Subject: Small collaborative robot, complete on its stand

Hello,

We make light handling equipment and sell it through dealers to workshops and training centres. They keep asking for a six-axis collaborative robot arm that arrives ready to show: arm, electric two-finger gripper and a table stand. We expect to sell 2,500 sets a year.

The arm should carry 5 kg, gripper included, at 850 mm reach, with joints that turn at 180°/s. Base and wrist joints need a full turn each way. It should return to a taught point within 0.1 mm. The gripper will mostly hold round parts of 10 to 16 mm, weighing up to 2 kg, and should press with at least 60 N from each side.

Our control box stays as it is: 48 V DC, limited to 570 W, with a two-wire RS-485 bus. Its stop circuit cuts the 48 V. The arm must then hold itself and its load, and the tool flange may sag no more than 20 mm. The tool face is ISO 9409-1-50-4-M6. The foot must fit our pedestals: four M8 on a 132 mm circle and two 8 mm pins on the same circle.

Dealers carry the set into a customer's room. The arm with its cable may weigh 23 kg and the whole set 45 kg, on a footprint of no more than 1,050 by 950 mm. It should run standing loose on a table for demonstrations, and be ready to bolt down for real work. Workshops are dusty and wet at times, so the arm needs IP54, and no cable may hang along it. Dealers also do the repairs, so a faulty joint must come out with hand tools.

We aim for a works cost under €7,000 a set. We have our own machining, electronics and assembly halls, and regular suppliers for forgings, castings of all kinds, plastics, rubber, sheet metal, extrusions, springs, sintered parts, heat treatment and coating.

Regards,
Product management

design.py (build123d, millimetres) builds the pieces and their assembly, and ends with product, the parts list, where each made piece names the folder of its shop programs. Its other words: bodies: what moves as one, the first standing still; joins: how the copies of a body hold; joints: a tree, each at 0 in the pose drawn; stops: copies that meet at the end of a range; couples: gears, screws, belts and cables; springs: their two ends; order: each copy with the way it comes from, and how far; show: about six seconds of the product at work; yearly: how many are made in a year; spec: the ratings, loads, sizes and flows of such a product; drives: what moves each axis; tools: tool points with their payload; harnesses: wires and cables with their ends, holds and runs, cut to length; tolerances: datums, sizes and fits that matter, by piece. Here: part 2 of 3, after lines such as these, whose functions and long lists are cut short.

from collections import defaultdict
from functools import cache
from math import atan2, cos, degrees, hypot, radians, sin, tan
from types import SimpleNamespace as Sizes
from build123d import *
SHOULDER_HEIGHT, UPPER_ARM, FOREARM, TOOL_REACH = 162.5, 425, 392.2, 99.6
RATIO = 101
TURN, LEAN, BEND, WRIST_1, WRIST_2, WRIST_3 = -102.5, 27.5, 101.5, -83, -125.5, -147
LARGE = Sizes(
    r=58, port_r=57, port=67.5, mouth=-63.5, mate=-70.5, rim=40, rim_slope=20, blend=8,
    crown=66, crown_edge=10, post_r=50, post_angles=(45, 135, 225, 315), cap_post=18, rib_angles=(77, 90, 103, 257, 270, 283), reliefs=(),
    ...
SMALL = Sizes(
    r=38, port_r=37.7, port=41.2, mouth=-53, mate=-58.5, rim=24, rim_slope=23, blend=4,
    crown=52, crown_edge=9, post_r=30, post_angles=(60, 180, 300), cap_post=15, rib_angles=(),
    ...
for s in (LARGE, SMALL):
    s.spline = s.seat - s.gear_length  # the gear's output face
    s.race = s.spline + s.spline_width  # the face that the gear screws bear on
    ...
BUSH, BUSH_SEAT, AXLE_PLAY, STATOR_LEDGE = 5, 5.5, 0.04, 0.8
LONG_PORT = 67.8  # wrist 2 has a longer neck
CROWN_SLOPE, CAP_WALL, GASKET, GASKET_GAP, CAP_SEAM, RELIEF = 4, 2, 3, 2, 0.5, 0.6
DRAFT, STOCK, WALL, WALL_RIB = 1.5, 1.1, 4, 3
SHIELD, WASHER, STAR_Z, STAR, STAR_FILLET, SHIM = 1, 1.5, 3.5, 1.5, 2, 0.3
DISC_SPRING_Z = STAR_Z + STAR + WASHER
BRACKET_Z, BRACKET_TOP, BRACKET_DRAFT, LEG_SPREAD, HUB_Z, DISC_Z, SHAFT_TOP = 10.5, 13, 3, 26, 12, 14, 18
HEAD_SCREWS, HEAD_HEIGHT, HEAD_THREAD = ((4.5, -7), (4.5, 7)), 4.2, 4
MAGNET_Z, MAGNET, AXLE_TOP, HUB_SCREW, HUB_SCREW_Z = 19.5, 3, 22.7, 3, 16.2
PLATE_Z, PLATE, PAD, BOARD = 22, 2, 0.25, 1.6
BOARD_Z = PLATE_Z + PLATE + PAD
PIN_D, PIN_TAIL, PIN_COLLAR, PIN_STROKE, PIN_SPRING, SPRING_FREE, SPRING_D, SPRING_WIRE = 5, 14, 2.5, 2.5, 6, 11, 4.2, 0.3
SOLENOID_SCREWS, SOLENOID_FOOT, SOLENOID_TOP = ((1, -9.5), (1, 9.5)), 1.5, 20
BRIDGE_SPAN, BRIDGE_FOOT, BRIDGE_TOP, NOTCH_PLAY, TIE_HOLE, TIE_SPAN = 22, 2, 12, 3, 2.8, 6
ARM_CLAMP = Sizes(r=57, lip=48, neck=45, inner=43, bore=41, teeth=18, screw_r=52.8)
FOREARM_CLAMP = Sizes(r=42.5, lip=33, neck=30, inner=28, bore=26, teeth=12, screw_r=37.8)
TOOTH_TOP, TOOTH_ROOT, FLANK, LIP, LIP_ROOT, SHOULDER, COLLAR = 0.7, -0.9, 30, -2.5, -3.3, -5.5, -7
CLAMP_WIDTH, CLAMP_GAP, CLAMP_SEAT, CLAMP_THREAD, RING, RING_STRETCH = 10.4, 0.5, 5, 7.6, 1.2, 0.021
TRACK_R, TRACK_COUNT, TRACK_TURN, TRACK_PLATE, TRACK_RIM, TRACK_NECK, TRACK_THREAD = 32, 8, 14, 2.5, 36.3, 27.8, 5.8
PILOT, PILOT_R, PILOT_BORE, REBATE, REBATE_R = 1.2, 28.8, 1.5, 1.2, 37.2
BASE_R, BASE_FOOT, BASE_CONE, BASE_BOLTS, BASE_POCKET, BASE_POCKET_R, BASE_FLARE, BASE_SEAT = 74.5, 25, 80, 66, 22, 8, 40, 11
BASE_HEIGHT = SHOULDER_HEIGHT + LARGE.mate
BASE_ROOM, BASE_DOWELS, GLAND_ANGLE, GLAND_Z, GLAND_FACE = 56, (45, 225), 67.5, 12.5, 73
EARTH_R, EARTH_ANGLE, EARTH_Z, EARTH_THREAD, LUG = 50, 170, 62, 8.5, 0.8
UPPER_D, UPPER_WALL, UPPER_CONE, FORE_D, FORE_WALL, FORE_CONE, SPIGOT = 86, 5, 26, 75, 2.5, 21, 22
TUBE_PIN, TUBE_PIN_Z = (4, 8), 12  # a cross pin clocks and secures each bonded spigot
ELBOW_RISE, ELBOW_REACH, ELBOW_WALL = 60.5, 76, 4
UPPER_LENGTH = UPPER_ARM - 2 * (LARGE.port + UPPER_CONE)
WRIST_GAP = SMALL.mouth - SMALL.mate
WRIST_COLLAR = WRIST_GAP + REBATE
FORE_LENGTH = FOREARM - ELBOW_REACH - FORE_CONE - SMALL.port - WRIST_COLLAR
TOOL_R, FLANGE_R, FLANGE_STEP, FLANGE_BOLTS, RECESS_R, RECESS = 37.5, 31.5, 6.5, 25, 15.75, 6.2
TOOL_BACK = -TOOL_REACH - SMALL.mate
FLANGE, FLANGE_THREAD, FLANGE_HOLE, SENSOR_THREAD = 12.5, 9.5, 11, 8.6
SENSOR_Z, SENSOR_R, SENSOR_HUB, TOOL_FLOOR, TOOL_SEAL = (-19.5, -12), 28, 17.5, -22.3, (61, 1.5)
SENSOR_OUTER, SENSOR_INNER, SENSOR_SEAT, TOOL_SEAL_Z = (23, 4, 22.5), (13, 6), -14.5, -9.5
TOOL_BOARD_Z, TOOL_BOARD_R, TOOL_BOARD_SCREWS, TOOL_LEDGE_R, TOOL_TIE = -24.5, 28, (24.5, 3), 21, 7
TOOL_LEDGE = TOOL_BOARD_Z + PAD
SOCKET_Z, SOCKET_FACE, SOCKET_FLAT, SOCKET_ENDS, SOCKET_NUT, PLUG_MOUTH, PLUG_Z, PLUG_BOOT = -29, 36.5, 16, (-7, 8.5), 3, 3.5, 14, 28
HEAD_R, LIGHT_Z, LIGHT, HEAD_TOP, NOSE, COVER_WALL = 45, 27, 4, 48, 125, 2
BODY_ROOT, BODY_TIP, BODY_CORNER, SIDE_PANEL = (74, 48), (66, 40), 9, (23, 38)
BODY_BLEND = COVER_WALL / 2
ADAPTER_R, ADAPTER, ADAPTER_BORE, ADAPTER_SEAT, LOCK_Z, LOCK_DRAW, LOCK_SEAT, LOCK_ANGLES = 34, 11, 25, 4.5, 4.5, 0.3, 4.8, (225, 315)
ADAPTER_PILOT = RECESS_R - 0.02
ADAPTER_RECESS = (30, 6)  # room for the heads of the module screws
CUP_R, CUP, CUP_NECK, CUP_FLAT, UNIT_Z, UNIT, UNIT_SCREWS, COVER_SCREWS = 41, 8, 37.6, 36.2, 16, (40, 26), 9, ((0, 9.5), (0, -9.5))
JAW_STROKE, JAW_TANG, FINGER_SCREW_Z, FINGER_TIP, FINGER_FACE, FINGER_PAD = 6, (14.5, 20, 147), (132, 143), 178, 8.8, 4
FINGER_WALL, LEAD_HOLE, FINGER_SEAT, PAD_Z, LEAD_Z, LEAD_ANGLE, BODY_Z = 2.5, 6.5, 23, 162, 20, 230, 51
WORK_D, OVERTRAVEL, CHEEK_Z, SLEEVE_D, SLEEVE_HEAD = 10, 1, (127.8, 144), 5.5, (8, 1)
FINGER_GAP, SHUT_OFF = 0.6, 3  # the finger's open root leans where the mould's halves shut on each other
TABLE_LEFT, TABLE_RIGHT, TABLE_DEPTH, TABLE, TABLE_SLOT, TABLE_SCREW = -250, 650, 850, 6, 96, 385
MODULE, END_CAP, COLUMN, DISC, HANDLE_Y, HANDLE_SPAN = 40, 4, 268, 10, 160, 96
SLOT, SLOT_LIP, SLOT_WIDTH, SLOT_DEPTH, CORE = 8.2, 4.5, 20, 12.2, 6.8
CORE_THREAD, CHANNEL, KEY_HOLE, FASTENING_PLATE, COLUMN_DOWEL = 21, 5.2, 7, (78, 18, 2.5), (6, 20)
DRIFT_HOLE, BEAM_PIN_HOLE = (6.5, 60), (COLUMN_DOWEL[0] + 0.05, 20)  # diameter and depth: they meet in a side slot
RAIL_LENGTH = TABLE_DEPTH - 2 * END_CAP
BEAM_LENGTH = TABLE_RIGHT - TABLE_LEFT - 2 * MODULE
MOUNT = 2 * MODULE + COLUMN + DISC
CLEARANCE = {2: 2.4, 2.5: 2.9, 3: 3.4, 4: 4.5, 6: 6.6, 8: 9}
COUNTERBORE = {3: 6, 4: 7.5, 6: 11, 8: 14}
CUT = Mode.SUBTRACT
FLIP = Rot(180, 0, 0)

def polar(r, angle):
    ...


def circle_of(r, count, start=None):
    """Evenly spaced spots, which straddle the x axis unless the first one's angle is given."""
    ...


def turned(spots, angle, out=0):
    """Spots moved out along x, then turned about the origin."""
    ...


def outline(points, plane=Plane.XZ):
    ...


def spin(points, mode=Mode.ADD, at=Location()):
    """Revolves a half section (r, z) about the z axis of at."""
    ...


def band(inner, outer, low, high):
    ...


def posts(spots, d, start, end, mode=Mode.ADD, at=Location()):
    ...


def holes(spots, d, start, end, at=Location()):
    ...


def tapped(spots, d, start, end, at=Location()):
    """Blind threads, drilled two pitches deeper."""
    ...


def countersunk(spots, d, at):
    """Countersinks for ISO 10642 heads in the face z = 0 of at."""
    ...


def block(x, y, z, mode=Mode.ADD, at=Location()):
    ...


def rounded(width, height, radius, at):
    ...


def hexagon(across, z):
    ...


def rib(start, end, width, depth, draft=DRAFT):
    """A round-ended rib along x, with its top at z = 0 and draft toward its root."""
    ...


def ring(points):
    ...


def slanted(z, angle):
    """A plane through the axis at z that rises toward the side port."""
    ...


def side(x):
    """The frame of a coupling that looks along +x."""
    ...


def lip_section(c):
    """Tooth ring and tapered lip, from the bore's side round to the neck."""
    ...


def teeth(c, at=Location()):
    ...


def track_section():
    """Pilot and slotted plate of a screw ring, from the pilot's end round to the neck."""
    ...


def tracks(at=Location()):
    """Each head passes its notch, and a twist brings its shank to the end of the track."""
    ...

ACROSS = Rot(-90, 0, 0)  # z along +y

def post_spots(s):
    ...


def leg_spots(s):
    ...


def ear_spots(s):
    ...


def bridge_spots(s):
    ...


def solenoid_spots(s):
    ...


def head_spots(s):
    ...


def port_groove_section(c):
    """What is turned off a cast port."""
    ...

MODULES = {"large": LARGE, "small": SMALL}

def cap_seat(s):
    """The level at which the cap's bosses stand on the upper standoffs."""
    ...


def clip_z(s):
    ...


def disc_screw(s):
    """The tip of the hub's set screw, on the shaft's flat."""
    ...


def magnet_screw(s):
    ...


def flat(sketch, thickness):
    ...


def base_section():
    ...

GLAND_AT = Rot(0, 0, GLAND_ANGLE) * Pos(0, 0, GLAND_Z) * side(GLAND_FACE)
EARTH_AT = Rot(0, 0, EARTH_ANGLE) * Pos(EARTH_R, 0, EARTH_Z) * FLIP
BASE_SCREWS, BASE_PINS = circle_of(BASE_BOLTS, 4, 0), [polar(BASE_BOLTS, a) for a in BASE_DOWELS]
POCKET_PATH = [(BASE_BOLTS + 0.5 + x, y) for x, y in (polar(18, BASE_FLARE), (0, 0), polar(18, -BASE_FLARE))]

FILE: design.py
def make_base():
    with BuildPart() as part:
        spin(base_section())
        with BuildSketch(Plane.XY.offset(BASE_POCKET)):
            with PolarLocations(0, 4):
                Polygon(*POCKET_PATH, align=None)
            offset(amount=BASE_POCKET_R)
        extrude(amount=BASE_HEIGHT, mode=CUT)
        holes(BASE_SCREWS, COUNTERBORE[8], BASE_SEAT, BASE_POCKET)
        holes(BASE_SCREWS, 8.5, 0, BASE_SEAT)
        holes(BASE_PINS, 8.05, 0, 9)
        teeth(ARM_CLAMP, Pos(0, 0, BASE_HEIGHT))
        holes([(0, 0)], 23, 0, 5, GLAND_AT)
        holes([(0, 0)], 16, -10.5, 0, GLAND_AT)  # M16 x 1.5
        holes([(0, 0)], 14.5, -22, 0, GLAND_AT)
        holes([(0, 0)], 11.5, 0, EARTH_Z, EARTH_AT)
        tapped([(0, 0)], 4, 0, -EARTH_THREAD, EARTH_AT)
    return part.part


def tube_flange_section(c, d, wall, cone):
    """Coupling, seat of the black ring, collar, cone, and the spigot that is bonded into the tube."""
    spigot, end = d / 2 - wall + 0.25, -cone - SPIGOT
    return [(c.bore, -1), *lip_section(c), (c.neck, SHOULDER), (c.r, SHOULDER), (c.r, COLLAR), (c.r + 0.8, COLLAR), (c.r + 0.8, COLLAR - 5), (d / 2, 1 - cone), (d / 2, -cone),
            (spigot, -cone), (spigot, end + 1), (spigot - 0.5, end), (min(spigot - 3, c.bore + 6), end), (min(spigot - 3, c.bore + 6), 2 - cone), (c.bore, COLLAR - 7)]


def cross_hole(z, angle=0):
    holes([(0, 0)], TUBE_PIN[0], 0, UPPER_D, Rot(0, 0, angle) * Pos(0, 0, z) * side(0))


def make_upper_tube_flange():
    with BuildPart() as part:
        spin(tube_flange_section(ARM_CLAMP, UPPER_D, UPPER_WALL, UPPER_CONE))
        teeth(ARM_CLAMP)
        cross_hole(-UPPER_CONE - TUBE_PIN_Z)
    return part.part


def make_forearm_elbow_flange():
    with BuildPart() as part:
        spin(tube_flange_section(FOREARM_CLAMP, FORE_D, FORE_WALL, FORE_CONE))
        teeth(FOREARM_CLAMP)
        cross_hole(-FORE_CONE - TUBE_PIN_Z)
    return part.part


def wrist_flange_section():
    """Screw ring, a collar that stops on the tube and seats the flat ring, and the spigot."""
    spigot, end = FORE_D / 2 - FORE_WALL + 0.25, -WRIST_COLLAR - SPIGOT
    return [(24.5, PILOT), *track_section(), (REBATE_R, -WRIST_GAP), (REBATE_R, -WRIST_COLLAR), (spigot, -WRIST_COLLAR), (spigot, end + 1), (spigot - 0.5, end),
            (spigot - 3, end), (spigot - 3, -WRIST_GAP - 4), (24.5, -WRIST_GAP - 4)]


def make_forearm_wrist_flange():
    with BuildPart() as part:
        spin(wrist_flange_section())
        tracks()
        cross_hole(-WRIST_COLLAR - TUBE_PIN_Z, 180)
    return part.part


def tube_section(d, wall, length):
    """Bored true at both ends for the spigots."""
    r, seat = d / 2 - wall, d / 2 - wall + 0.3
    end = [(r, SPIGOT + 0.5), (seat, SPIGOT + 0.5), (seat, 0.5), (seat + 0.5, 0), (d / 2, 0)]
    return end + [(x, length - z) for x, z in reversed(end)]


def tube_pins(d, length):
    return [Pos(0, 0, z) * side(d / 2) for z in (TUBE_PIN_Z, length - TUBE_PIN_Z)]


def arm_tube(d, wall, length):
    with BuildPart() as part:
        spin(tube_section(d, wall, length))
        for at in tube_pins(d, length):
            cross_hole(at.position.Z)
    return part.part


def make_upper_tube():
    return arm_tube(UPPER_D, UPPER_WALL, UPPER_LENGTH)


def make_forearm_tube():
    return arm_tube(FORE_D, FORE_WALL, FORE_LENGTH)


ELBOW_ENDS = ((ARM_CLAMP, Pos(0, 0, ELBOW_RISE)), (FOREARM_CLAMP, side(ELBOW_REACH)))


def elbow_bend(wall):
    """Circles that fan through a right angle, between a tight inner and a wide outer arc."""
    top, end, wide, slim = ELBOW_RISE + SHOULDER - ELBOW_WALL, ELBOW_REACH + SHOULDER - ELBOW_WALL, ARM_CLAMP.r + 1, FOREARM_CLAMP.r + 1
    sections = []
    for angle in (0, 22.5, 45, 67.5, 90):
        c, n = polar(1, angle)
        inner, outer = (Vector(end - (end - k * wide) * c, 0, top - (top - k * slim) * n) for k in (1, -1))
        with BuildSketch(Plane((inner + outer) / 2, x_dir=inner - outer, z_dir=(inner - outer).cross(Vector(0, 1, 0)))) as sketch:
            Circle((inner - outer).length / 2 - wall)
        sections.append(sketch.sketch)
    return sections


@cache
def elbow_skin():
    with BuildPart() as part:
        loft(elbow_bend(0))
        for c, at in ELBOW_ENDS:
            spin([(0, SHOULDER - ELBOW_WALL), (c.r + 1, SHOULDER - ELBOW_WALL), (c.r + 1, SHOULDER + STOCK), (c.lip + STOCK, SHOULDER + STOCK + 0.5), (c.lip + STOCK, TOOTH_TOP + STOCK), (0, TOOTH_TOP + 3)], at=at)
    return part.part


@cache
def elbow_room(prints=5):
    with BuildPart() as part:
        loft(elbow_bend(ELBOW_WALL))
        for c, at in ELBOW_ENDS:
            spin(band(0, c.bore, SHOULDER - ELBOW_WALL, prints), at=at)
    return part.part


def make_elbow():
    with BuildPart() as part:
        add(elbow_skin())
        add(elbow_room(), mode=CUT)
        for c, at in ELBOW_ENDS:
            spin(port_groove_section(c), CUT, at)
            teeth(c, at)
    return part.part


# Tool flange

TOOL_PORT, SOCKET_AT = Pos(0, 0, TOOL_BACK) * FLIP, Pos(0, 0, SOCKET_Z) * side(SOCKET_FACE)
FLANGE_SCREWS, SENSOR_PINS = circle_of(FLANGE_BOLTS, 4), circle_of(SENSOR_INNER[0], 2, 0)


def tool_housing_section():
    skirt, low = FLANGE_R + 0.2, SENSOR_Z[0]
    return [(4, TOOL_FLOOR), (TOOL_LEDGE_R, TOOL_FLOOR), (TOOL_LEDGE_R, TOOL_LEDGE), (PILOT_R, TOOL_LEDGE), (PILOT_R, TOOL_BACK + 0.3), (PILOT_R + 0.3, TOOL_BACK), (REBATE_R, TOOL_BACK), (REBATE_R, TOOL_BACK + REBATE),
            (TOOL_R, TOOL_BACK + REBATE), (TOOL_R, -FLANGE_STEP - 2), (TOOL_R - 2, -FLANGE_STEP), (skirt + 0.3, -FLANGE_STEP), (skirt, -FLANGE_STEP - 0.6), (skirt, low + 0.6),
            (SENSOR_HUB + 0.02, low + 0.6), (SENSOR_HUB + 0.02, low), (4, low)]


def make_tool_housing():
    with BuildPart() as part:
        spin(tool_housing_section())
        tapped(circle_of(TRACK_R, TRACK_COUNT), 3, 0, -TRACK_THREAD, TOOL_PORT)
        tapped(circle_of(*TOOL_BOARD_SCREWS), 2.5, TOOL_LEDGE, SENSOR_Z[0] + 1)
        holes(circle_of(*SENSOR_INNER), CLEARANCE[3], TOOL_FLOOR, SENSOR_Z[0])
        holes(SENSOR_PINS, 3.03, TOOL_FLOOR, SENSOR_Z[0])
        block((-SOCKET_FLAT / 2, SOCKET_FLAT / 2), (-TOOL_R, TOOL_R), (0, 3), CUT, SOCKET_AT)
        holes([(0, 0)], 8, -10, 0, SOCKET_AT)  # M8 x 1
    return part.part


def tool_flange_section():
    groove = TOOL_SEAL[0] / 2
    return [(0, -RECESS), (RECESS_R, -RECESS), (RECESS_R, -0.5), (RECESS_R + 0.5, 0), (FLANGE_R - 0.6, 0), (FLANGE_R, -0.6), (FLANGE_R, TOOL_SEAL_Z + 1), (groove, TOOL_SEAL_Z + 1), (groove, TOOL_SEAL_Z - 1),
            (FLANGE_R, TOOL_SEAL_Z - 1), (FLANGE_R, -FLANGE), (SENSOR_R + 0.02, -FLANGE), (SENSOR_R + 0.02, SENSOR_Z[1]), (0, SENSOR_Z[1])]


def make_tool_flange():  # ISO 9409-1-50-4-M6
    with BuildPart() as part:
        spin(tool_flange_section())
        holes(FLANGE_SCREWS, 6, -FLANGE_THREAD, 0)
        holes(FLANGE_SCREWS, 5, -FLANGE_HOLE, 0)
        holes([(FLANGE_BOLTS, 0)], 6, -RECESS, 0)
        tapped(circle_of(*SENSOR_OUTER), 4, SENSOR_Z[1], SENSOR_Z[1] + SENSOR_THREAD)
    return part.part


def make_force_sensor():
    low, high = SENSOR_Z
    with BuildPart() as part:
        spin([(0, low), (SENSOR_HUB - 0.3, low), (SENSOR_HUB, low + 0.3), (SENSOR_HUB, low + 3), (SENSOR_HUB + 1, low + 3), (SENSOR_HUB + 1, low + 1), (SENSOR_R, low + 1), (SENSOR_R, high - 0.3), (SENSOR_R - 0.3, high),
              (SENSOR_HUB + 1, high), (SENSOR_HUB + 1, high - 0.5), (0, high - 0.5)])
        holes(circle_of(*SENSOR_OUTER), CLEARANCE[4], low, high)
        holes(circle_of(*SENSOR_OUTER), COUNTERBORE[4], low, SENSOR_SEAT)
        holes(circle_of(*SENSOR_INNER), 3, low, low + 6.5)
        holes(SENSOR_PINS, 3, low, TOOL_FLOOR + 6)
    return part.part


def make_tool_board():
    with BuildPart() as part:
        spin(band(4, TOOL_BOARD_R, 0, BOARD))
        holes(circle_of(*TOOL_BOARD_SCREWS), 2.7, 0, BOARD)
        holes([(x * TIE_SPAN / 2, y * TOOL_TIE) for x in (-1, 1) for y in (-1, 1)], TIE_HOLE, 0, BOARD)
    return part.part


def make_tool_board_insulator():  # keeps the board's copper off the ledge
    with BuildPart() as part:
        spin(band(TOOL_LEDGE_R - 1.5, TOOL_BOARD_R + 0.5, 0, PAD))
        holes(circle_of(*TOOL_BOARD_SCREWS), CLEARANCE[2.5], 0, PAD)
    return part.part


def make_tool_socket():  # M8, 8 pins, IEC 61076-2-104
    """Turned in its thread until its key points the angled plug round the flange, and locked there by the nut."""
    with BuildPart() as part:
        posts([(0, 0)], 8, *SOCKET_ENDS)
    return part.part


def make_socket_nut():
    with BuildPart() as part:
        extrude(hexagon(10, 0), SOCKET_NUT)
        holes([(0, 0)], 8, 0, SOCKET_NUT)
    return part.part


def make_gripper_plug():
    with BuildPart() as part:
        spin([(4, PLUG_MOUTH), (5, PLUG_MOUTH), (5, 9.5), (4.6, 9.5), (4.6, PLUG_Z + 3), (3.2, PLUG_Z + 4.6), (0, PLUG_Z + 4.6), (0, SOCKET_ENDS[1]), (4, SOCKET_ENDS[1])])
        spin([(0, 0), (4.2, 0), (4.2, PLUG_BOOT - 9), (3, PLUG_BOOT), (0, PLUG_BOOT)], at=Pos(0, 0, PLUG_Z) * ACROSS)
    return part.part


# Gripper

GRIPPER_TURN = -135
GRIPPER_PIN = polar(FLANGE_BOLTS, -GRIPPER_TURN)
UNIT_SPOTS, UNIT_TOP = [(-UNIT_SCREWS, 0), (UNIT_SCREWS, 0)], NOSE - COVER_WALL
LEAD_AT = Rot(0, 0, LEAD_ANGLE) * Pos(0, 0, LEAD_Z) * side(HEAD_R)
LOCKS = [Rot(0, 0, a) * Pos(0, 0, LOCK_Z) * side(ADAPTER_R) for a in LOCK_ANGLES]
LOCK_SEATS, ADAPTER_SCREWS = [Pos(0, 0, -LOCK_DRAW) * at for at in LOCKS], turned(FLANGE_SCREWS, -GRIPPER_TURN)


def adapter_section():
    pilot, r, bore = ADAPTER_PILOT, ADAPTER_R - 0.03, ADAPTER_BORE / 2
    recess, floor = ADAPTER_RECESS[0] / 2, ADAPTER - ADAPTER_RECESS[1]
    return [(bore, -4), (pilot - 0.5, -4), (pilot, -3.5), (pilot, 0), (r, 0), (r, ADAPTER - 1), (r - 1, ADAPTER), (recess + 1, ADAPTER), (recess, ADAPTER - 1), (recess, floor), (bore, floor)]


def make_gripper_adapter():  # ISO 9409-1-50-4-M6; it stays on the robot when the gripper comes off
    with BuildPart() as part:
        spin(adapter_section())
        holes(ADAPTER_SCREWS, CLEARANCE[6], 0, ADAPTER)
        holes(ADAPTER_SCREWS, COUNTERBORE[6], ADAPTER_SEAT, ADAPTER)
        holes([GRIPPER_PIN], 6, 0, ADAPTER)
        for at in LOCK_SEATS:  # they lie lower than the lock screws, whose cones so draw the gripper down
            spin([(0, -3), (1, -2.4), (1, 1 - LOCK_SEAT / 2), (LOCK_SEAT / 2, 0), (0, 0)], CUT, at)
    return part.part


def cup_section():
    return [(0, ADAPTER), (ADAPTER_R, ADAPTER), (ADAPTER_R, 0.8), (ADAPTER_R + 0.5, 0.3), (CUP_R - 0.5, 0.3), (CUP_R, 0.8), (CUP_R, CUP - 0.5), (CUP_R - 0.5, CUP), (CUP_NECK, CUP), (CUP_NECK, UNIT_Z - 1), (CUP_NECK - 1, UNIT_Z), (0, UNIT_Z)]


def make_gripper_flange():
    with BuildPart() as part:
        spin(cup_section())
        block((CUP_FLAT, CUP_R), (-CUP_R, CUP_R), (CUP, UNIT_Z), CUT)
        holes([GRIPPER_PIN], 6.05, ADAPTER, UNIT_Z)
        holes(UNIT_SPOTS, CLEARANCE[4], ADAPTER, UNIT_Z)
        for at in LOCKS:
            holes([(0, 0)], 4, -1, CUP_R, at)
    return part.part


def make_gripper_module():
    x = UNIT[0] / 2
    with BuildPart() as part:
        extrude(rounded(*UNIT, 2, Pos(0, 0, UNIT_Z)), UNIT_TOP - UNIT_Z)
        block((-x, x), (-4.05, 4.05), (UNIT_TOP - 8, UNIT_TOP), CUT)
        block((-x, x), (-6.55, 6.55), (UNIT_TOP - 8.05, UNIT_TOP - 2.95), CUT)
        holes(UNIT_SPOTS, 4, UNIT_Z, UNIT_Z + 10)
        holes(COVER_SCREWS, 3, UNIT_TOP - 8, UNIT_TOP)
    return part.part


def make_gripper_jaw():
    inner, outer, top = JAW_TANG
    with BuildPart() as part:
        block((OVERTRAVEL, outer), (-6.5, 6.5), (UNIT_TOP - 8, UNIT_TOP - 3))
        block((OVERTRAVEL, outer), (-4, 4), (UNIT_TOP - 3, NOSE))
        block((inner, outer), (-4, 4), (NOSE, top))
        holes([(-z, 0) for z in FINGER_SCREW_Z], 4, inner, outer, side(0))
    return part.part


def collar_moulding():
    """The flat in its ledge keys it to the gripper flange."""
    inner, key = CUP_R + 0.15, CUP_FLAT + 0.1
    with BuildPart() as part:
        spin(band(0, inner, CUP, CUP + 1.6))
        split(bisect_by=Plane.YZ.offset(key))
        spin([(inner + 0.2, 0.3), (inner + 1.4, 0.3), (inner + 2.3, 2), (HEAD_R - 0.9, CUP), (HEAD_R, LIGHT_Z), (HEAD_R - COVER_WALL, LIGHT_Z), (inner + 0.9, CUP + 1.6),
              (inner - 3.1, CUP + 1.6), (inner - 3.2, CUP), (inner, CUP)])
    return part.part


def make_gripper_collar():
    with BuildPart() as part:
        add(collar_moulding())
        holes([(0, 0)], LEAD_HOLE, -5, 1, LEAD_AT)
        for at in LOCKS:
            holes([(0, 0)], CLEARANCE[4], 0, HEAD_R, at)
    return part.part


def make_lead_bushing():
    neck = LEAD_HOLE / 2
    return ring([(2.2, -4), (neck, -4), (neck + 0.7, -2.7), (neck, -2.7), (neck, -0.2), (neck + 1.2, -0.2), (neck + 1.2, 0.8), (neck - 0.3, 2.5), (2.2, 2.5)])


def light_ring_section():
    seat = HEAD_R - COVER_WALL - 0.3
    return [(seat - 1.3, -2), (seat - 0.1, -2), (seat, 0), (HEAD_R, 0), (HEAD_R - 0.1, LIGHT), (seat, LIGHT), (seat - 0.1, LIGHT + 2), (seat - 1.1, LIGHT + 2)]


def make_light_ring():
    return ring(light_ring_section())


@cache
def gripper_shell(wall):
    """Round head, shoulder, tapering box with a blend at its root, and the hump over the cable; with a wall, the room in it."""
    low = LIGHT_Z + LIGHT
    with BuildPart() as part:
        spin([(0, low), (HEAD_R - wall, low), (HEAD_R - wall - 0.8, BODY_Z - wall), (0, BODY_Z - wall)])
        fillet(part.edges().sort_by(Axis.Z)[-1], BODY_Z - HEAD_TOP - wall)
        loft([rounded(x - 2 * wall, y - 2 * wall, BODY_CORNER - wall, Pos(0, 0, z - wall)) for (x, y), z in ((BODY_ROOT, BODY_Z), (BODY_TIP, NOSE))], ruled=True)
        fillet(part.faces().filter_by(Plane.XY).sort_by(Axis.Z)[1].inner_wires()[0].edges(), BODY_BLEND + wall)
        fillet(part.edges().group_by(Axis.Z)[-1], 4 - wall)
        loft([rounded(x - 2 * wall, y - 2 * wall, 4 - wall, Pos(-31, 0, z - wall)) for x, y, z in ((22, 18, HEAD_TOP - 4), (20, 16, 70))], ruled=True)
    return part.part


def make_gripper_cover():
    with BuildPart() as part:
        add(gripper_shell(0))
        add(gripper_shell(COVER_WALL), mode=CUT)
        extrude(rounded(2 * (JAW_TANG[1] + JAW_STROKE - OVERTRAVEL) + 1, 9, 0.5, Pos(0, 0, UNIT_TOP)), COVER_WALL, mode=CUT)
        holes(COVER_SCREWS, CLEARANCE[3], UNIT_TOP, NOSE)
    return part.part


PANEL_AT = Plane((0, -BODY_ROOT[1] / 2, BODY_Z), x_dir=(1, 0, 0), z_dir=(0, BODY_Z - NOSE, (BODY_ROOT[1] - BODY_TIP[1]) / 2)).location


def make_gripper_panel():
    edge = [(33, BODY_BLEND), (33, 9), (25, 9), (19, 63)]
    with BuildPart() as part:
        with BuildSketch() as sketch:
            Polygon(*edge, *[(-x, y) for x, y in reversed(edge)], align=None)
            fillet(sketch.vertices(), 2.5)
        extrude(amount=1.5, taper=5)
        extrude(outline([(17, 14), (13.5, 56), (-13.5, 56), (-17, 14)], Plane.XY.offset(1.5)), 0.5, taper=60)
    return part.part


SIDE_PANEL_AT = Plane((BODY_ROOT[0] / 2, 0, BODY_Z), x_dir=(0, 1, 0), z_dir=(NOSE - BODY_Z, 0, (BODY_ROOT[0] - BODY_TIP[0]) / 2)).location * Pos(0, 39)


def make_gripper_side_panel():
    with BuildPart() as part:
        extrude(rounded(*SIDE_PANEL, 2.5, Location()), 1.5, taper=5)
    return part.part


@cache
def finger_body(wall):
    """Sections along z, flat toward the work and crowned on the back; with a wall, the room in it,
    less the screws' boss, a rib behind the pad and four cheeks that embrace the jaw."""
    rows = ((NOSE + FINGER_GAP, 22, 9, -SHUT_OFF), (140, 21.5, 8.8, 0), (154, 19.5, 8.2, 0), (167, 16, 7.3, 0), (FINGER_TIP - wall, 11, 6.2, 2))
    sections = []
    for z, depth, half, lean in rows:
        with BuildSketch(Plane(Pos(FINGER_FACE, 0, z) * Rot(0, lean, 0))) as sketch:
            Polygon((0, wall - half), (depth - wall, wall + 0.7 - half), (depth - wall, half - wall - 0.7), (0, half - wall), align=None)
            fillet(sketch.vertices().group_by(Axis.X)[-1], 4 - wall)
        sections.append(sketch.sketch)
    with BuildPart() as part:
        loft(sections)
        if wall:
            extrude(rounded(24, 20, 1, Pos(0, 0, sum(FINGER_SCREW_Z) / 2 - 0.3) * side(JAW_TANG[1])), 12, taper=-DRAFT, mode=CUT)
            add(Plane((FINGER_FACE - 1, 0, 0), x_dir=(0, 0, 1), z_dir=(-1, 0, 0)) * rib(JAW_TANG[2] + 1.5, FINGER_TIP, 1.4, 24, 1), mode=CUT)
            add([Plane((JAW_TANG[0] + 1, 0, z), x_dir=(0, hand, 0), z_dir=(-1, 0, 0)) * rib(5, 12, 1.6, 5.5, 1) for z in CHEEK_Z for hand in (-1, 1)], mode=CUT)
    return part.part


FINGER_SEATS = [Pos(0, 0, z) * side(FINGER_SEAT) for z in FINGER_SCREW_Z]


def make_finger():
    with BuildPart() as part:
        add(finger_body(0))
        add(finger_body(FINGER_WALL), mode=CUT)
        add(Plane((FINGER_SEAT, 0, 0), x_dir=(0, 0, 1), z_dir=(-1, 0, 0)) * rib(*FINGER_SCREW_Z, SLEEVE_HEAD[0] + 0.3, 10), mode=CUT)
        for at in FINGER_SEATS:
            holes([(0, 0)], SLEEVE_D, -4, 0, at)
    return part.part


def make_finger_sleeve():  # takes the screw's preload past the plastic
    r, (head, top), foot = SLEEVE_D / 2 + 0.04, SLEEVE_HEAD, JAW_TANG[1] - FINGER_SEAT
    return ring([(2.1, foot), (r - 0.2, foot), (r, foot + 0.5), (r, 0), (head / 2, 0), (head / 2, top), (2.1, top)])


def make_finger_pad():
    return flat(rounded(30, 13, 3, Location()), FINGER_PAD)


def make_bent_bar():
    with BuildPart() as part:
        with BuildLine(Plane.XZ):
            FilletPolyline((0, 146), (0, 214), (38, 214), radius=8)
        with BuildSketch(Plane.XY.offset(146)):
            Circle(WORK_D / 2)
        sweep()
    return part.part


# Stand

def core_spots(wide):
    return [(x * MODULE / 2, y * MODULE / 2) for x in ((-1, 1) if wide == 2 else (0,)) for y in (-1, 1)]


@cache
def profile(wide):
    """Slot 8 profile, one or two modules wide and two high."""
    x, y = wide * MODULE / 2, MODULE
    slot = [(0, SLOT / 2), (-SLOT_LIP, SLOT / 2), (-SLOT_LIP, SLOT_WIDTH / 2), (-7, SLOT_WIDTH / 2), (-SLOT_DEPTH, 4.5)]
    hollow = [(x - 3, 7.5), (x - 8, 7.5), (x - 14, 13.5)]
    hollow += [(v, u) for u, v in reversed(hollow)] if wide == 2 else []
    hollow[3:3] = [(13.5, 13.5)] if wide == 2 else []
    hollow += [(-u, v) for u, v in reversed(hollow)]
    with BuildSketch() as sketch:
        RectangleRounded(2 * x, 2 * y, 4)
        mouths = [Rot(0, 0, a) * Pos(x, v * MODULE / 2) for a in (0, 180) for v in (-1, 1)] + [Rot(0, 0, a) * Pos(y, u) for a in (90, 270) for u, _ in core_spots(wide)[::2]]
        with Locations(mouths):
            Polygon(*slot, *[(u, -v) for u, v in reversed(slot)], align=None, mode=CUT)
        Polygon(*hollow, *[(-u, -v) for u, v in hollow], align=None, mode=CUT)
        with Locations(core_spots(wide)):
            Circle(CORE / 2, mode=CUT)
        with GridLocations(2 * (x - CHANNEL), 2 * (y - CHANNEL), 2, 2):
            RectangleRounded(CHANNEL, CHANNEL, 2, mode=CUT)  # a dowel's reamer cleans it up all round
    return sketch.sketch


RAIL_HOLES = [(y * MODULE / 2, RAIL_LENGTH / 2 + z * MODULE / 2) for y in (-1, 1) for z in (-1, 1)]


def make_rail():
    with BuildPart() as part:
        extrude(profile(1), RAIL_LENGTH)
        holes(RAIL_HOLES, KEY_HOLE, -MODULE / 2, MODULE / 2, Plane.YZ.location)  # for the key that tightens the beam's screws
    return part.part


def post(length):
    with BuildPart() as part:
        extrude(profile(2), length)
        holes(core_spots(2), 8, 0, CORE_THREAD)
        holes(core_spots(2), 8, length - CORE_THREAD, length)
    return part.part


COLUMN_PINS = [(k * (MODULE - CHANNEL),) * 2 for k in (-1, 1)]  # in two corner channels; they take the base joint's torque
BEAM_HOLES, BEAM_PINS = ([(y, x - TABLE_LEFT - MODULE) for x, y in spots] for spots in (core_spots(2), COLUMN_PINS))


def make_cross_beam():
    with BuildPart() as part:
        add(post(BEAM_LENGTH))
        holes(BEAM_HOLES, KEY_HOLE, -MODULE, MODULE, Plane.YZ.location)  # for the key that tightens the column's screws
        holes(BEAM_PINS, DRIFT_HOLE[0], MODULE - DRIFT_HOLE[1], MODULE, Plane.YZ.location)  # the dowels are driven in from below
        holes(BEAM_PINS, BEAM_PIN_HOLE[0], -MODULE, BEAM_PIN_HOLE[1] - MODULE, Plane.YZ.location)
    return part.part


def make_column():
    with BuildPart() as part:
        add(post(COLUMN))
        holes(COLUMN_PINS, COLUMN_DOWEL[0], 0, COLUMN_DOWEL[1] / 2)
    return part.part


def make_fastening_plate():
    """Lies in a slot, and spreads the pull of two screws along both its lips."""
    length, width, thickness = FASTENING_PLATE
    with BuildPart() as part:
        extrude(rounded(length, width, 2, Location()), thickness)
        holes(circle_of(MODULE / 2, 2, 0), CLEARANCE[8], 0, thickness)
    return part.part


def disc_section():
    return [(0, 0), (BASE_R - 0.5, 0), (BASE_R, 0.5), (BASE_R, DISC - 0.5), (BASE_R - 0.5, DISC), (0, DISC)]


def make_column_disc():
    with BuildPart() as part:
        spin(disc_section())
        holes(BASE_SCREWS + BASE_PINS, 8, 0, DISC)
        holes(core_spots(2), CLEARANCE[8], 0, DISC)
        countersunk(core_spots(2), 8, Pos(0, 0, DISC))
    return part.part


RAIL_X = (TABLE_LEFT + MODULE / 2, TABLE_RIGHT - MODULE / 2)
TABLE_SPOTS = [(x, y * TABLE_SCREW) for x in RAIL_X for y in (-1, 1)]


def make_table_plate():
    with BuildPart() as part:
        with BuildSketch():
            with Locations(((TABLE_LEFT + TABLE_RIGHT) / 2, 0)):
                RectangleRounded(TABLE_RIGHT - TABLE_LEFT, TABLE_DEPTH, 2)
            with Locations((TABLE_LEFT, 0)):
                RectangleRounded(TABLE_SLOT - 2 * TABLE_LEFT, TABLE_SLOT, 6, mode=CUT)
        extrude(amount=TABLE)
        holes(TABLE_SPOTS, CLEARANCE[6], 0, TABLE)
        countersunk(TABLE_SPOTS, 6, Pos(0, 0, TABLE))
    return part.part


def make_end_cap():
    with BuildPart() as part:
        extrude(rounded(MODULE, 2 * MODULE, 4, Location()), END_CAP)
        posts(core_spots(1), CORE + 0.08, -10, 0)
    return part.part


HANDLE_SPOTS, HANDLE_SEAT = [(0, -HANDLE_SPAN / 2), (0, HANDLE_SPAN / 2)], 6


def make_handle():
    with BuildPart() as part:
        with BuildSketch(Plane.YZ):
            RectangleRounded(HANDLE_SPAN + 20, 80, 12)
            RectangleRounded(HANDLE_SPAN - 20, 60, 7, mode=CUT)
        extrude(amount=11, both=True)
        split(bisect_by=Plane.XY)
        holes(HANDLE_SPOTS, CLEARANCE[6], 0, 40)
        holes(HANDLE_SPOTS, 11, HANDLE_SEAT, 40)
    return part.part

def make_slot_nut():
    """z = 0 on the profile's face, y along the slot."""
    with BuildPart() as part:
        extrude(outline([(-6.8, -SLOT_LIP), (-6.8, -8), (-4, -11), (4, -11), (6.8, -8), (6.8, -SLOT_LIP), (3.9, -SLOT_LIP), (3.9, -2.5), (-3.9, -2.5), (-3.9, -SLOT_LIP)]), 11, both=True)
        holes([(0, 0)], 6, -11, 0)
    return part.part


# Standard parts

CAP_HEADS = {2.5: 4.5, 3: 5.5, 4: 7, 6: 10, 8: 13}


def screw(d, length, head, top):
    with BuildPart() as part:
        spin([(0, -length), (0.38 * d, -length), (d / 2, 0.12 * d - length), *head, (0, top)])
        extrude(hexagon(0.62 * d, top), -0.4 * d, mode=CUT)
    return part.part


def make_cap_screw(d, length):  # ISO 4762
    r = CAP_HEADS[d] / 2
    return screw(d, length, [(d / 2, 0), (r, 0), (r, 0.9 * d), (0.9 * r, d)], d)


def make_button_screw(d, length):  # ISO 7380
    r = {3: 2.85, 8: 7}[d]
    return screw(d, length, [(d / 2, 0), (r, 0), (r, 0.08 * d), (0.85 * r, 0.3 * d), (0.45 * r, 0.55 * d)], 0.55 * d)


def make_pan_screw(d, length):  # ISO 7045
    r, height = {2: (2, 1.6), 2.5: (2.5, 2.1), 3: (2.8, 2.4)}[d]
    return screw(d, length, [(d / 2, 0), (r, 0), (r, 0.45 * height), (0.6 * r, height)], height)


def make_countersunk_screw(d, length):  # ISO 10642
    return screw(d, length, [(d / 2, -0.62 * d), (1.12 * d, 0)], 0)


def make_set_screw(d, length):  # ISO 4026
    return screw(d, length, [(d / 2, 0)], 0)


def make_lock_screw():  # ISO 4027 M4 x 8, with z = 0 at the apex of its cone
    with BuildPart() as part:
        spin([(0, 0.5), (0.5, 0.5), (2, 2), (2, 8.5), (0, 8.5)])
        extrude(hexagon(2, 8.5), -2.5, mode=CUT)
    return part.part


def make_track_screw():
    with BuildPart() as part:
        posts([(0, 0)], 3, -7.5, 0)
        posts([(0, 0)], 7, 0, 0.5)
        extrude(hexagon(5.5, 0.5), 2)
    return part.part


def make_dowel(d, length):  # ISO 2338
    return ring([(0, 0), (0.4 * d, 0), (d / 2, d / 10), (d / 2, length - d / 10), (0.4 * d, length), (0, length)])


def make_gland():
    with BuildPart() as part:
        spin([(4.5, -8), (8, -8), (8, 0), (7.6, 0), (7.6, 5.5), (10.6, 5.5), (10.6, 19), (7.6, 25), (4.5, 25)])
        extrude(hexagon(19, 0), 3.5)
        holes([(0, 0)], 9, 0, 3.5)
    return part.part


# The frames of the six modules, and of their outputs

OUT1 = Pos(0, 0, MOUNT + SHOULDER_HEIGHT)
J1 = OUT1 * Rot(0, 0, TURN)
OUT2 = J1 * side(LARGE.port - LARGE.mate)
J2 = OUT2 * Rot(0, 0, 180 - LEAN)
J3 = J2 * Pos(UPPER_ARM, 0, 0) * Rot(0, 0, 180)
OUT3 = J3 * Rot(0, 0, 180 - BEND)
ELBOW = OUT3 * Pos(0, 0, LARGE.mate - ELBOW_RISE)
J4 = ELBOW * Pos(FOREARM, 0, 0) * Rot(0, 180, 0)
OUT4 = J4 * Rot(0, 0, WRIST_1)
J5 = OUT4 * side(LONG_PORT - SMALL.mate).inverse()
OUT5 = J5 * Rot(0, 0, WRIST_2)
J6 = OUT5 * side(SMALL.port - SMALL.mate).inverse()
OUT6 = J6 * Rot(0, 0, WRIST_3)
TOOL = OUT6 * Pos(0, 0, -TOOL_REACH) * FLIP
GRIPPER = TOOL * Rot(0, 0, GRIPPER_TURN)
BASE = Pos(0, 0, MOUNT)

# Each joint turns 360 degrees to either side of its zero, where the arm lies level and the wrist hangs down.
# A setting in the elbow's board ends its travel at 145, which leaves a hand's room between wrist and upper arm
ZERO = {"base": GLAND_ANGLE - 180 - TURN, "shoulder": 90 + LEAN, "elbow": BEND, "wrist 1": 90 - WRIST_1, "wrist 2": -180 - WRIST_2, "wrist 3": -180 - WRIST_3}

PLACES, BODIES = defaultdict(list), defaultdict(list)
JOINS, JOINTS, COUPLES, DRIVES, STOPS, SPRINGS = [], [], [], [], [], []


def point(frame, x=0, y=0, z=0):
    return [round(v, 4) for v in (frame * Pos(x, y, z)).position]


def way(frame, x=0, y=0, z=0):
    return [round(v, 7) for v in (frame * Pos(x, y, z)).position - frame.position]


def put(piece, body, *places):
    """Lists copies of a piece on a body, and gives their names."""
    names = [f"{piece}-{len(PLACES[piece]) + k + 1}" for k in range(len(places))]
    PLACES[piece] += places
    BODIES[body] += names
    return names


def at_spots(frame, spots, z, turn=Location()):
    return [frame * Pos(x, y, z) * turn for x, y in spots]


def step(names, frame, travel):
    """Fitted along the frame's z axis: from above, or with a negative travel from below."""
    return {"put": names, "from": way(frame, z=1 if travel > 0 else -1), "travel": abs(travel)}


def join(first, second, how):
    JOINS.append([first[0], second[0], how])
    return first


def copies(piece, shape):
    return [place * shape for place in PLACES[piece]]


def hinge(name, on, moves, frame, **more):
    JOINTS.append({"name": name, "type": "hinge", "on": on, "moves": moves, "at": point(frame), "axis": way(frame, z=1), **more})


def move(seconds, *angles):
    return {"move": {joint.name: angle for joint, angle in zip(ARM, angles)}, "seconds": seconds}


def module(name, size, shell, f, out, fixed, driven, housing_turns=False):
    """One joint: the housing's frame f on the body fixed, the output's frame out on the body driven."""
    s, kind, rotor, wheel, pin = MODULES[size], size.title(), f"{name} rotor", f"{name} brake wheel", f"{name} brake pin"
    deck = f * Pos(0, 0, s.deck)
    brake = deck * Rot(0, 0, s.pin_angle) * Pos(s.pin_r, 0)
    keyed, keyed_deck = (frame * Rot(0, 0, s.key_angle) for frame in (f, deck))  # the set screws look over the low side of the rim
    case = put(shell, fixed, f)
    shaft = put(f"{kind} motor shaft", rotor, keyed)
    stator = join(put(f"{kind} stator", fixed, f), case, "glue")
    magnets = join(put(f"{kind} rotor", rotor, f), shaft, "glue")
    flange = put(f"{kind} output flange", driven, out)
    axle = join(put(f"{kind} cable axle", driven, out), flange, "glue")
    bush = join(put(f"{kind} axle bush", rotor, deck * Pos(0, 0, SHAFT_TOP - BUSH_SEAT)), shaft, "press")
    rear = join(put(f"{kind} rear outer ring", fixed, f * Pos(0, 0, s.rear_z)), case, "glue") + join(put(f"{kind} rear inner ring", rotor, f * Pos(0, 0, s.rear_z)), shaft, "press")
    front = put(f"{kind} front outer ring", driven, out * Pos(0, 0, s.front_z)) + join(put(f"{kind} front inner ring", rotor, f * Pos(0, 0, s.front_z)), shaft, "press")
    flexspline, spline = put(f"{kind} flexspline", fixed, f), put(f"{kind} circular spline", driven, out)
    cam = join(put(f"{kind} wave generator", rotor, keyed), shaft, "press")
    spring, catch = put("Brake spring", fixed, brake * Pos(0, 0, -PIN_TAIL - PIN_SPRING)), put("Brake pin", pin, brake)
    solenoid = put("Brake solenoid", fixed, brake) + put("Solenoid plunger", pin, brake)
    washers = put(f"{kind} friction washer", rotor, keyed_deck * Pos(0, 0, STAR_Z - WASHER), keyed_deck * Pos(0, 0, STAR_Z + STAR))
    star = put(f"{kind} star wheel", wheel, deck * Rot(0, 0, s.pin_angle + 22.5) * Pos(0, 0, STAR_Z))
    bridge = put("Lead bridge", fixed, deck * Pos(s.bridge_x, 0, SHIELD))
    head = put("Read head", fixed, deck * Rot(0, 0, s.head_angle) * Pos(s.disc_r, 0, BRACKET_TOP))
    board = put(f"{kind} joint board", fixed, deck * Pos(0, 0, BOARD_Z))
    last = put(f"{kind} cap standoff", fixed, *at_spots(deck, post_spots(s), BOARD_Z + BOARD))
    steps = [
        {"put": case},
        {"group": f"{name} shaft", "steps": [{"put": shaft}, step(bush, f, 20), step(rear, f, 70)]},  # the bearing is pressed on by its inner ring
        step([f"@{name} shaft"], f, -100),
        step(join(put(f"{kind} shaft seal", fixed, f * Pos(0, 0, s.seal_z)), case, "press"), f, 90),
        step(stator, f, 90),
        step(magnets, f, 80),
        step(put(f"{kind} end shield", fixed, deck), f, 60),
        step(bridge, f, 60),
        step(put("Deck screw", fixed, *at_spots(deck, ear_spots(s), SHIELD)) + put("Bridge screw", fixed, *at_spots(deck, bridge_spots(s), SHIELD + BRIDGE_FOOT)), f, 60),
        step(flexspline + cam + spline, f, -50),
        step(put(f"{kind} gear screw", fixed, *at_spots(f, circle_of(*s.gear_holes), s.race, FLIP)), f, -60),
        step(front, f, -20),
        step(join(put(f"{kind} output seal", fixed, f * Pos(0, 0, s.lip_z) * FLIP), case, "press"), f, -20),
        {"group": f"{name} output", "steps": [{"put": flange}, step(put(f"{kind} bearing spring", driven, out * Pos(0, 0, s.front_z - s.preload)), f, 30)]},
        step([f"@{name} output"], f, -30),
        step(put(f"{kind} output screw", driven, *at_spots(out, circle_of(*s.spline_holes), s.spline_seat, FLIP)), f, -30),
        step(axle, f, -130),  # the bush centres it while its glue cures
        step(washers[:1], f, 60),
        step(spring, f, 70),
        step(star, f, 60),
        step(washers[1:], f, 60),
        step(put(f"{kind} disc spring", rotor, deck * Pos(0, 0, DISC_SPRING_Z)), f, 60),
        step(put(f"{kind} brake shim", rotor, deck * Pos(0, 0, clip_z(s) - SHIM)), f, 60),
        step(put(f"{kind} circlip", rotor, deck * Pos(0, 0, clip_z(s))), f, 60),
        {"group": f"{name} catch", "steps": [{"put": solenoid}, step(join(catch, solenoid[1:], "glue"), f, -20)]},
        step([f"@{name} catch"], f, 70),
        step(put("Deck screw", fixed, *at_spots(deck, solenoid_spots(s), SOLENOID_FOOT)), f, 60),
        step(put(f"{kind} encoder bracket", fixed, deck), f, 60),
        step(put("Bracket screw", fixed, *at_spots(deck, leg_spots(s), BRACKET_TOP)), f, 60),
        step(put(f"{kind} encoder disc", rotor, keyed_deck), f, 60),
        step(put("Hub screw", rotor, keyed_deck * disc_screw(s) * Pos(0, 0, HUB_SCREW)), keyed * side(0), 60),
        step(head, f, 60),
        step(put("Bridge screw", fixed, *at_spots(deck, head_spots(s), BRACKET_TOP + HEAD_HEIGHT)), f, 50),
        step(put(f"{kind} magnet ring", driven, keyed_deck), f, 40),
        step(put("Hub screw", driven, keyed_deck * magnet_screw(s) * Pos(0, 0, HUB_SCREW)), keyed * side(0), 60),
        step(put("Board standoff", fixed, *at_spots(deck, post_spots(s), 0)), f, 60),
        step(put(f"{kind} cooling plate", fixed, deck * Pos(0, 0, PLATE_Z)), f, 40),
        step(put(f"{kind} thermal pad", fixed, deck * Pos(0, 0, PLATE_Z + PLATE)), f, 40),
        step(board, f, 40),
        step(last, f, 40),
    ]
    if s is LARGE:
        steps.append(step(join(put("Slide ring", fixed, f * Pos(0, 0, s.mouth)), case, "press"), f, -20))
    hinge(name, *((driven, fixed) if housing_turns else (fixed, driven)), f * Pos(0, 0, s.race), range=[ZERO[name] - 360, ZERO[name] + 360])
    hinge(rotor, fixed, rotor, f * Pos(0, 0, s.rear_z))
    hinge(wheel, rotor, wheel, deck * Pos(0, 0, STAR_Z + STAR / 2), holds_by=washers[1:] + star)
    COUPLES.append({"follows": rotor, "drive": name, "ratio": -RATIO if housing_turns else RATIO, "between": cam + (flexspline if housing_turns else spline), "unit": True})
    # The gear bears 108 or 11 Nm on average, and 284 or 54 Nm in a hard stop; at 70% through it, the motor gives 110 or 14 Nm without end
    DRIVES.append({"joint": name, "by": stator + magnets, "rated": 108 if s is LARGE else 11, "peak": 150 if s is LARGE else 28, "speed": 180, "brake": True})
    JOINTS.append({"name": pin, "type": "slide", "on": fixed, "moves": pin, "at": point(brake), "axis": way(f, z=1), "range": [0, PIN_STROKE], "holds_by": solenoid})
    STOPS.extend([{"joint": pin, "at": 0, "between": catch + case}, {"joint": pin, "at": PIN_STROKE, "between": catch + solenoid[:1]}])
    SPRINGS.append({"copy": spring[0], "from": [fixed, point(brake, z=-PIN_TAIL - PIN_SPRING)], "to": [pin, point(brake, z=-PIN_TAIL)]})
    grommet, cover = put(f"{kind} wire grommet", fixed, deck * Pos(0, 0, BOARD_Z)), put(f"{kind} cap", fixed, f)
    seal = join(put(f"{kind} gasket", fixed, f * slanted(s.rim, s.rim_slope).location), cover, "glue")
    lid = [step(grommet, f, 10), {"group": f"{name} cap", "steps": [{"put": cover}, step(seal, f, -30)]}, step([f"@{name} cap"], f, 60),
           step(put("Cap screw", fixed, *at_spots(f, post_spots(s), cap_seat(s) + CAP_WALL)), f, 25)]
    return Sizes(name=name, s=s, f=f, out=out, deck=deck, brake=brake, body=fixed, steps=steps, lid=lid, case=case[0], board=board[0], stator=stator[0], solenoid=solenoid[0], head=head[0], grommet=grommet[0], last=last[0])


def grouped(joint):
    return {"group": joint.name, "steps": joint.steps}


def clamp(kind, c, body, at):
    """Two half clamps, their screws and the black ring; at is the frame of the coupling on the port's side."""
    halves = [at, at * Rot(0, 0, 180)]
    steps = [step(put(f"{kind} clamp", body, half), half * ACROSS, 70) for half in halves]
    steps += [step(put("Clamp screw", body, half * ACROSS * Pos(c.screw_r, 0, CLAMP_SEAT)), half * ACROSS, 40) for half in halves]
    return steps + [{"put": put(f"{kind} flat ring", body, at), "in_place": "opened"}]


def screw_ring(name, steps, body, at):
    """A group whose eight screws stand out of the port at at, twisted onto the tracks and covered.
    They are a turn loose for the twist, and an open 5.5 spanner then tightens them through the gap; so clamped, the ring carries 80 Nm."""
    screws = step(put("Track screw", body, *at_spots(at, circle_of(TRACK_R, TRACK_COUNT), TRACK_PLATE)), at, 15)
    return [{"group": name, "steps": steps + [screws]},
            {**step([f"@{name}"], at, -30), "turn": {"at": point(at), "axis": way(at, z=-1), "angle": TRACK_TURN}},
            {"put": put("Cover ring", body, at), "in_place": "opened"}, {"put": put("Wrist flat ring", body, at), "in_place": "opened"}]


def stand():
    body, floor, top = "stand", Location(), 2 * MODULE
    beam = Pos(0, 0, MODULE) * side(TABLE_LEFT + MODULE)
    rails = [Pos(x, -RAIL_LENGTH / 2, MODULE) * ACROSS for x in RAIL_X]
    grips = [Pos(TABLE_LEFT, y * HANDLE_Y, 1.5 * MODULE) * Rot(0, -90, 0) for y in (-1, 1)]

    def fastenings(end):
        """Two plates on four screws, left loose in a profile's end until they have slid along the other's slots."""
        return [step(put("Fastening plate", body, *at_spots(end, core_spots(1), SLOT_LIP)), end, 20),
                step(put("Profile screw", body, *at_spots(end, core_spots(2), SLOT_LIP + FASTENING_PLATE[2])), end, 40)]

    steps, column = [{"put": put("Cross beam", body, beam)}], put("Column", body, Pos(0, 0, top))
    steps += [{"group": "column", "steps": [{"put": column}, *fastenings(Pos(0, 0, top) * FLIP)]},
              step(["@column"], beam, -270),
              *[step(join(put("Column dowel", body, place), column, "press"), floor, -100) for place in at_spots(floor, COLUMN_PINS, top - COLUMN_DOWEL[1] / 2)],
              *fastenings(beam * FLIP * Rot(0, 0, 90)), *fastenings(beam * Pos(0, 0, BEAM_LENGTH) * Rot(0, 0, 90))]
    names = put("Rail", body, *rails)
    steps.append(step(names, ACROSS, 480))
    for grip, sign in zip(grips, (-1, 1)):
        steps += [step(put("Slot nut", body, place), ACROSS, sign * 350) for place in at_spots(grip, HANDLE_SPOTS[::sign], 0)]
        steps += [step(put("Slot nut", body, *[Pos(x, sign * TABLE_SCREW, top) for x in RAIL_X]), ACROSS, sign * 60),
                  step(put("Handle", body, grip), grip, 20), step(put("M6 screw", body, *at_spots(grip, HANDLE_SPOTS, HANDLE_SEAT)), grip, 60)]
    for name, rail in zip(names, rails):
        steps += [step(join(put("End cap", body, end), [name], "press"), end, 20) for end in (rail * FLIP, rail * Pos(0, 0, RAIL_LENGTH))]
    disc = put("Column disc", body, Pos(0, 0, MOUNT - DISC))
    return steps + [step(put("Table plate", body, Pos(0, 0, top)), floor, 280),
                    step(put("Table screw", body, *at_spots(floor, TABLE_SPOTS, top + TABLE)), floor, 30),
                    step(disc, floor, 20),
                    step(put("Disc screw", body, *at_spots(BASE, core_spots(2), 0)), floor, 40),
                    *[step(join(put("Base dowel", body, place), disc, "press"), floor, 20) for place in at_spots(BASE, BASE_PINS, -9)],
                    {"group": "foot", "steps": [{"put": put("Base", body, BASE)}, step(put("Cable gland", body, BASE * GLAND_AT), GLAND_AT, 20),
                                                step(put("Earth screw", body, BASE * EARTH_AT * Pos(0, 0, LUG)), floor, -80)]},
                    step(["@foot"], floor, 20),
                    step(put("Base screw", body, *at_spots(BASE, BASE_SCREWS, BASE_SEAT)), floor, 110)]


def tube(name, piece, body, start, pins, ends):
    """A tube with a flange bonded into each end, and pinned while the glue is wet."""
    pipe = put(piece, body, start)
    steps = [step(join(put(flange, body, at), pipe, "glue"), at, 40) for flange, at in ends]
    steps += [step(join(put("Tube pin", body, start * at * Pos(0, 0, -TUBE_PIN[1])), pipe, "press"), start * at, 15) for at in pins]
    return {"group": name, "steps": [{"put": pipe}, *steps]}


def tool_flange(body):
    sensor = put("Force sensor", body, TOOL)
    return [{"put": put("Tool flange", body, TOOL)},
            {"put": put("Tool seal", body, TOOL * Pos(0, 0, TOOL_SEAL_Z)), "in_place": "opened"},
            step(sensor, TOOL, -20),
            *[step(join(put("Sensor dowel", body, place), sensor, "press"), TOOL, -20) for place in at_spots(TOOL, SENSOR_PINS, TOOL_FLOOR)],
            step(put("Sensor screw", body, *at_spots(TOOL, circle_of(*SENSOR_OUTER), SENSOR_SEAT, FLIP)), TOOL, -20),
            step(put("Tool housing", body, TOOL), TOOL, -20),
            step(put("Button screw", body, *at_spots(TOOL, circle_of(*SENSOR_INNER), TOOL_FLOOR, FLIP)), TOOL, -40),
            step(put("Tool board insulator", body, TOOL * Pos(0, 0, TOOL_LEDGE) * FLIP), TOOL, -30),
            step(put("Tool board", body, TOOL * Pos(0, 0, TOOL_BOARD_Z) * FLIP), TOOL, -30),
            step(put("Tool board screw", body, *at_spots(TOOL, circle_of(*TOOL_BOARD_SCREWS), TOOL_BOARD_Z - BOARD, FLIP)), TOOL, -30),
            step(put("Tool socket", body, TOOL * SOCKET_AT), TOOL * SOCKET_AT, 20),
            step(put("Socket nut", body, TOOL * SOCKET_AT), TOOL * SOCKET_AT, 20)]


def gripper(body):
    """Built and wired on the bench; two lock screws and its plug join it to the robot."""
    g = GRIPPER
    adapter, case, cover = put("Gripper adapter", body, g), put("Gripper module", body, g), put("Gripper cover", body, g)
    sides = {"left finger": g, "right finger": g * Rot(0, 0, 180)}
    jaws = [put("Gripper jaw", name, f)[0] for name, f in sides.items()]
    shell = [{"put": cover}, step(join(put("Light ring", body, g * Pos(0, 0, LIGHT_Z)), cover, "glue"), g, -10)]
    shell += [step(join(put(panel, body, f * at), cover, "glue"), f * at, 30) for f in sides.values() for panel, at in (("Gripper panel", PANEL_AT), ("Gripper side panel", SIDE_PANEL_AT))]
    steps = [{"put": put("Gripper flange", body, g)},
             step(case + jaws, g, 20),
             step(put("Module screw", body, *at_spots(g, UNIT_SPOTS, ADAPTER, FLIP)), g, -40),
             step(put("Gripper collar", body, g), g, 150),
             step(put("Lead bushing", body, g * LEAD_AT), g * LEAD_AT, 10),
             {"group": "gripper cover", "steps": shell},
             step(["@gripper cover"], g, 130),
             step(put("Button screw", body, *at_spots(g, COVER_SCREWS, NOSE)), g, 30)]
    for (name, f), jaw in zip(sides.items(), jaws):
        finger = put("Finger", name, f)
        pad = step(join(put("Finger pad", name, f * Pos(0, 0, PAD_Z) * side(FINGER_FACE - FINGER_PAD)), finger, "glue"), f * side(0), -10)
        sleeves = [step(join(put("Finger sleeve", name, f * at), finger, "press"), f * at, 15) for at in FINGER_SEATS]
        steps += [{"group": name, "steps": [{"put": finger}, pad, *sleeves]},
                  step([f"@{name}"], f * side(0), 30),
                  step(put("Finger screw", name, *[f * at * Pos(0, 0, SLEEVE_HEAD[1]) for at in FINGER_SEATS]), f * side(0), 20)]
        JOINTS.append({"name": name, "type": "slide", "on": body, "moves": name, "at": point(f, 10, 0, UNIT_TOP - 5), "axis": way(f, x=1), "range": [-OVERTRAVEL, JAW_STROKE - OVERTRAVEL]})
        DRIVES.append({"joint": name, "by": case + [jaw], "rated": 70, "peak": 70, "speed": 30})
    return [{"group": "adapter", "steps": [{"put": adapter}, step(join(put("Tool dowel", body, g * Pos(*GRIPPER_PIN, -5)), adapter, "press"), g, -30)]},
            step(["@adapter"], g, 20),
            step(put("Adapter screw", body, *at_spots(g, ADAPTER_SCREWS, ADAPTER_SEAT)), g, 30),
            {"group": "gripper", "steps": steps},
            step(["@gripper"], g, 20),
            *[step(put("Lock screw", body, g * at * Pos(0, 0, LOCK_DRAW - LOCK_SEAT / 2)), g * at, 20) for at in LOCKS],
            step(put("Gripper plug", body, TOOL * SOCKET_AT), TOOL * SOCKET_AT, 20),
            step(put("Bent bar", "left finger", g), g, 50)]


ORDER = stand()
base = module("base", "large", "Large housing", J1, OUT1, "shoulder link", "stand", housing_turns=True)
shoulder = module("shoulder", "large", "Large housing", J2, OUT2, "upper arm", "shoulder link", housing_turns=True)
elbow = module("elbow", "large", "Large housing", J3, OUT3, "upper arm", "forearm")
wrist_1 = module("wrist 1", "small", "Small housing", J4, OUT4, "forearm", "wrist 1 link")
wrist_2 = module("wrist 2", "small", "Long neck housing", J5, OUT5, "wrist 1 link", "wrist 2 link")
wrist_3 = module("wrist 3", "small", "Small housing", J6, OUT6, "wrist 2 link", "tool")
ARM = (base, shoulder, elbow, wrist_1, wrist_2, wrist_3)
PORT2, PORT3, PORT4, FORE = J2 * side(LARGE.port), J3 * side(LARGE.port), J4 * side(SMALL.port), ELBOW * side(ELBOW_REACH)
ORDER += [
    grouped(base), step(["@base"], J1, 30), *clamp("Arm", ARM_CLAMP, "stand", BASE * Pos(0, 0, BASE_HEIGHT)),
    grouped(shoulder), step(["@shoulder"], J2, 30), *clamp("Arm", ARM_CLAMP, "shoulder link", J1 * side(LARGE.port)),
    tube("upper tube", "Upper tube", "upper arm", PORT2 * Pos(0, 0, UPPER_CONE), tube_pins(UPPER_D, UPPER_LENGTH), [("Upper tube flange", PORT2 * FLIP), ("Upper tube flange", PORT3 * FLIP)]),
    step(["@upper tube"], PORT2, 30), *clamp("Arm", ARM_CLAMP, "upper arm", PORT2),
    grouped(elbow), step(["@elbow"], PORT2, 30), *clamp("Arm", ARM_CLAMP, "upper arm", PORT3),
    step(put("Elbow", "forearm", ELBOW), J3, -30), *clamp("Arm", ARM_CLAMP, "forearm", ELBOW * Pos(0, 0, ELBOW_RISE)),
    tube("forearm tube", "Forearm tube", "forearm", FORE * Pos(0, 0, FORE_CONE), tube_pins(FORE_D, FORE_LENGTH), [("Forearm elbow flange", FORE * FLIP), ("Forearm wrist flange", PORT4 * FLIP)]),
    step(["@forearm tube"], FORE, 30), *clamp("Forearm", FOREARM_CLAMP, "forearm", FORE),
    *screw_ring("wrist 1", wrist_1.steps, "forearm", PORT4),
    *screw_ring("wrist 2", wrist_2.steps, "wrist 1 link", J5 * side(LONG_PORT)),
    *screw_ring("wrist 3", wrist_3.steps, "wrist 2 link", J6 * side(SMALL.port)),
    *screw_ring("tool flange", tool_flange("tool"), "tool", TOOL * TOOL_PORT),
    *[one for joint in ARM for one in joint.lid],
    *gripper("tool"),
]

# Wiring: the base cable and the gripper's loop are outside
# 48 V comes by the base cable from the control box, which limits it to 570 W (12 A) and takes up the braking energy.
# Its stop circuit slows the arm and then cuts this rail, whereupon the brakes fall in. If the rail fails at speed, the motors feed it:
# each board then brakes its motor, and holds its brake pin down until the speed is under 30% (14 V).
# The 48 V and a twisted RS-485 pair run from board to board: J2, J4 and J8 through the cable axle, J1 and J3 through the window.
# Each pole is four fine wires (three to the tool) with a contact each. As far as the elbow they bear the whole 12 A (AWG24, 6 A contacts). From there slow fuses guard them:
# 8 A at J8 for the wrist's 4.5 A, 8.2 A at the peak (AWG26, 3 A contacts), and 5 A at each small board's J2 for 3.1 A, 5.6 A at the peak (AWG28).
# A small board's J1 has eight ways and its J2 ten, so that the two leads can't be swapped; the spare ways of J2's plug stay empty.
# At each joint the wires are held by a grommet and a tie, and twist in the cable axle: 360 degrees over 106 (large) or 83 (small). The tool board terminates the bus.
# Each joint board drives its motor (J5) and its solenoid (J6: 48 V to pull in, a mean of 12 V to hold), and makes 3.3 V for the read head (J7) and magnetic reader. It writes the joint's angle to an FRAM at every quarter turn.
# A large motor takes 9.2 A, and 12.6 A at the peak, on a 15 A plug; a small one 1.3 A and 2.6 A, on a 3 A plug.
# The tool board makes 24 V, 0.6 A for the M8 socket (J4) and the gripper, and 3.3 V for the force sensor (J5).

HARNESSES = []
STRANDS, TOOL_STRANDS = 4, 3  # wires and contacts to each pole of the 48 V
WINDOW, AXLE, BRANCH = ("J1", "J3"), ("J2", "J4"), "J8"
TOOL_NETS = ("AI2", "AI3", "DI1", "DI0", "+24V", "DO1", "DO0", "GND")
SENSOR_NETS = ("+3V3", "GND", "SCK", "MOSI", "MISO", "CS")
COLOURS = ("white", "brown", "green", "yellow", "grey", "pink", "blue", "red")
FUSED, COIL_FEED, SWITCHED = "+48V_F", "+48V_B", "+12V_S"
POWER_WIRES, BUS_WIRES = {"GND": "black", "+48V": "red"}, {"BUS_A": "white", "BUS_B": "black"}  # plus is on the even pins
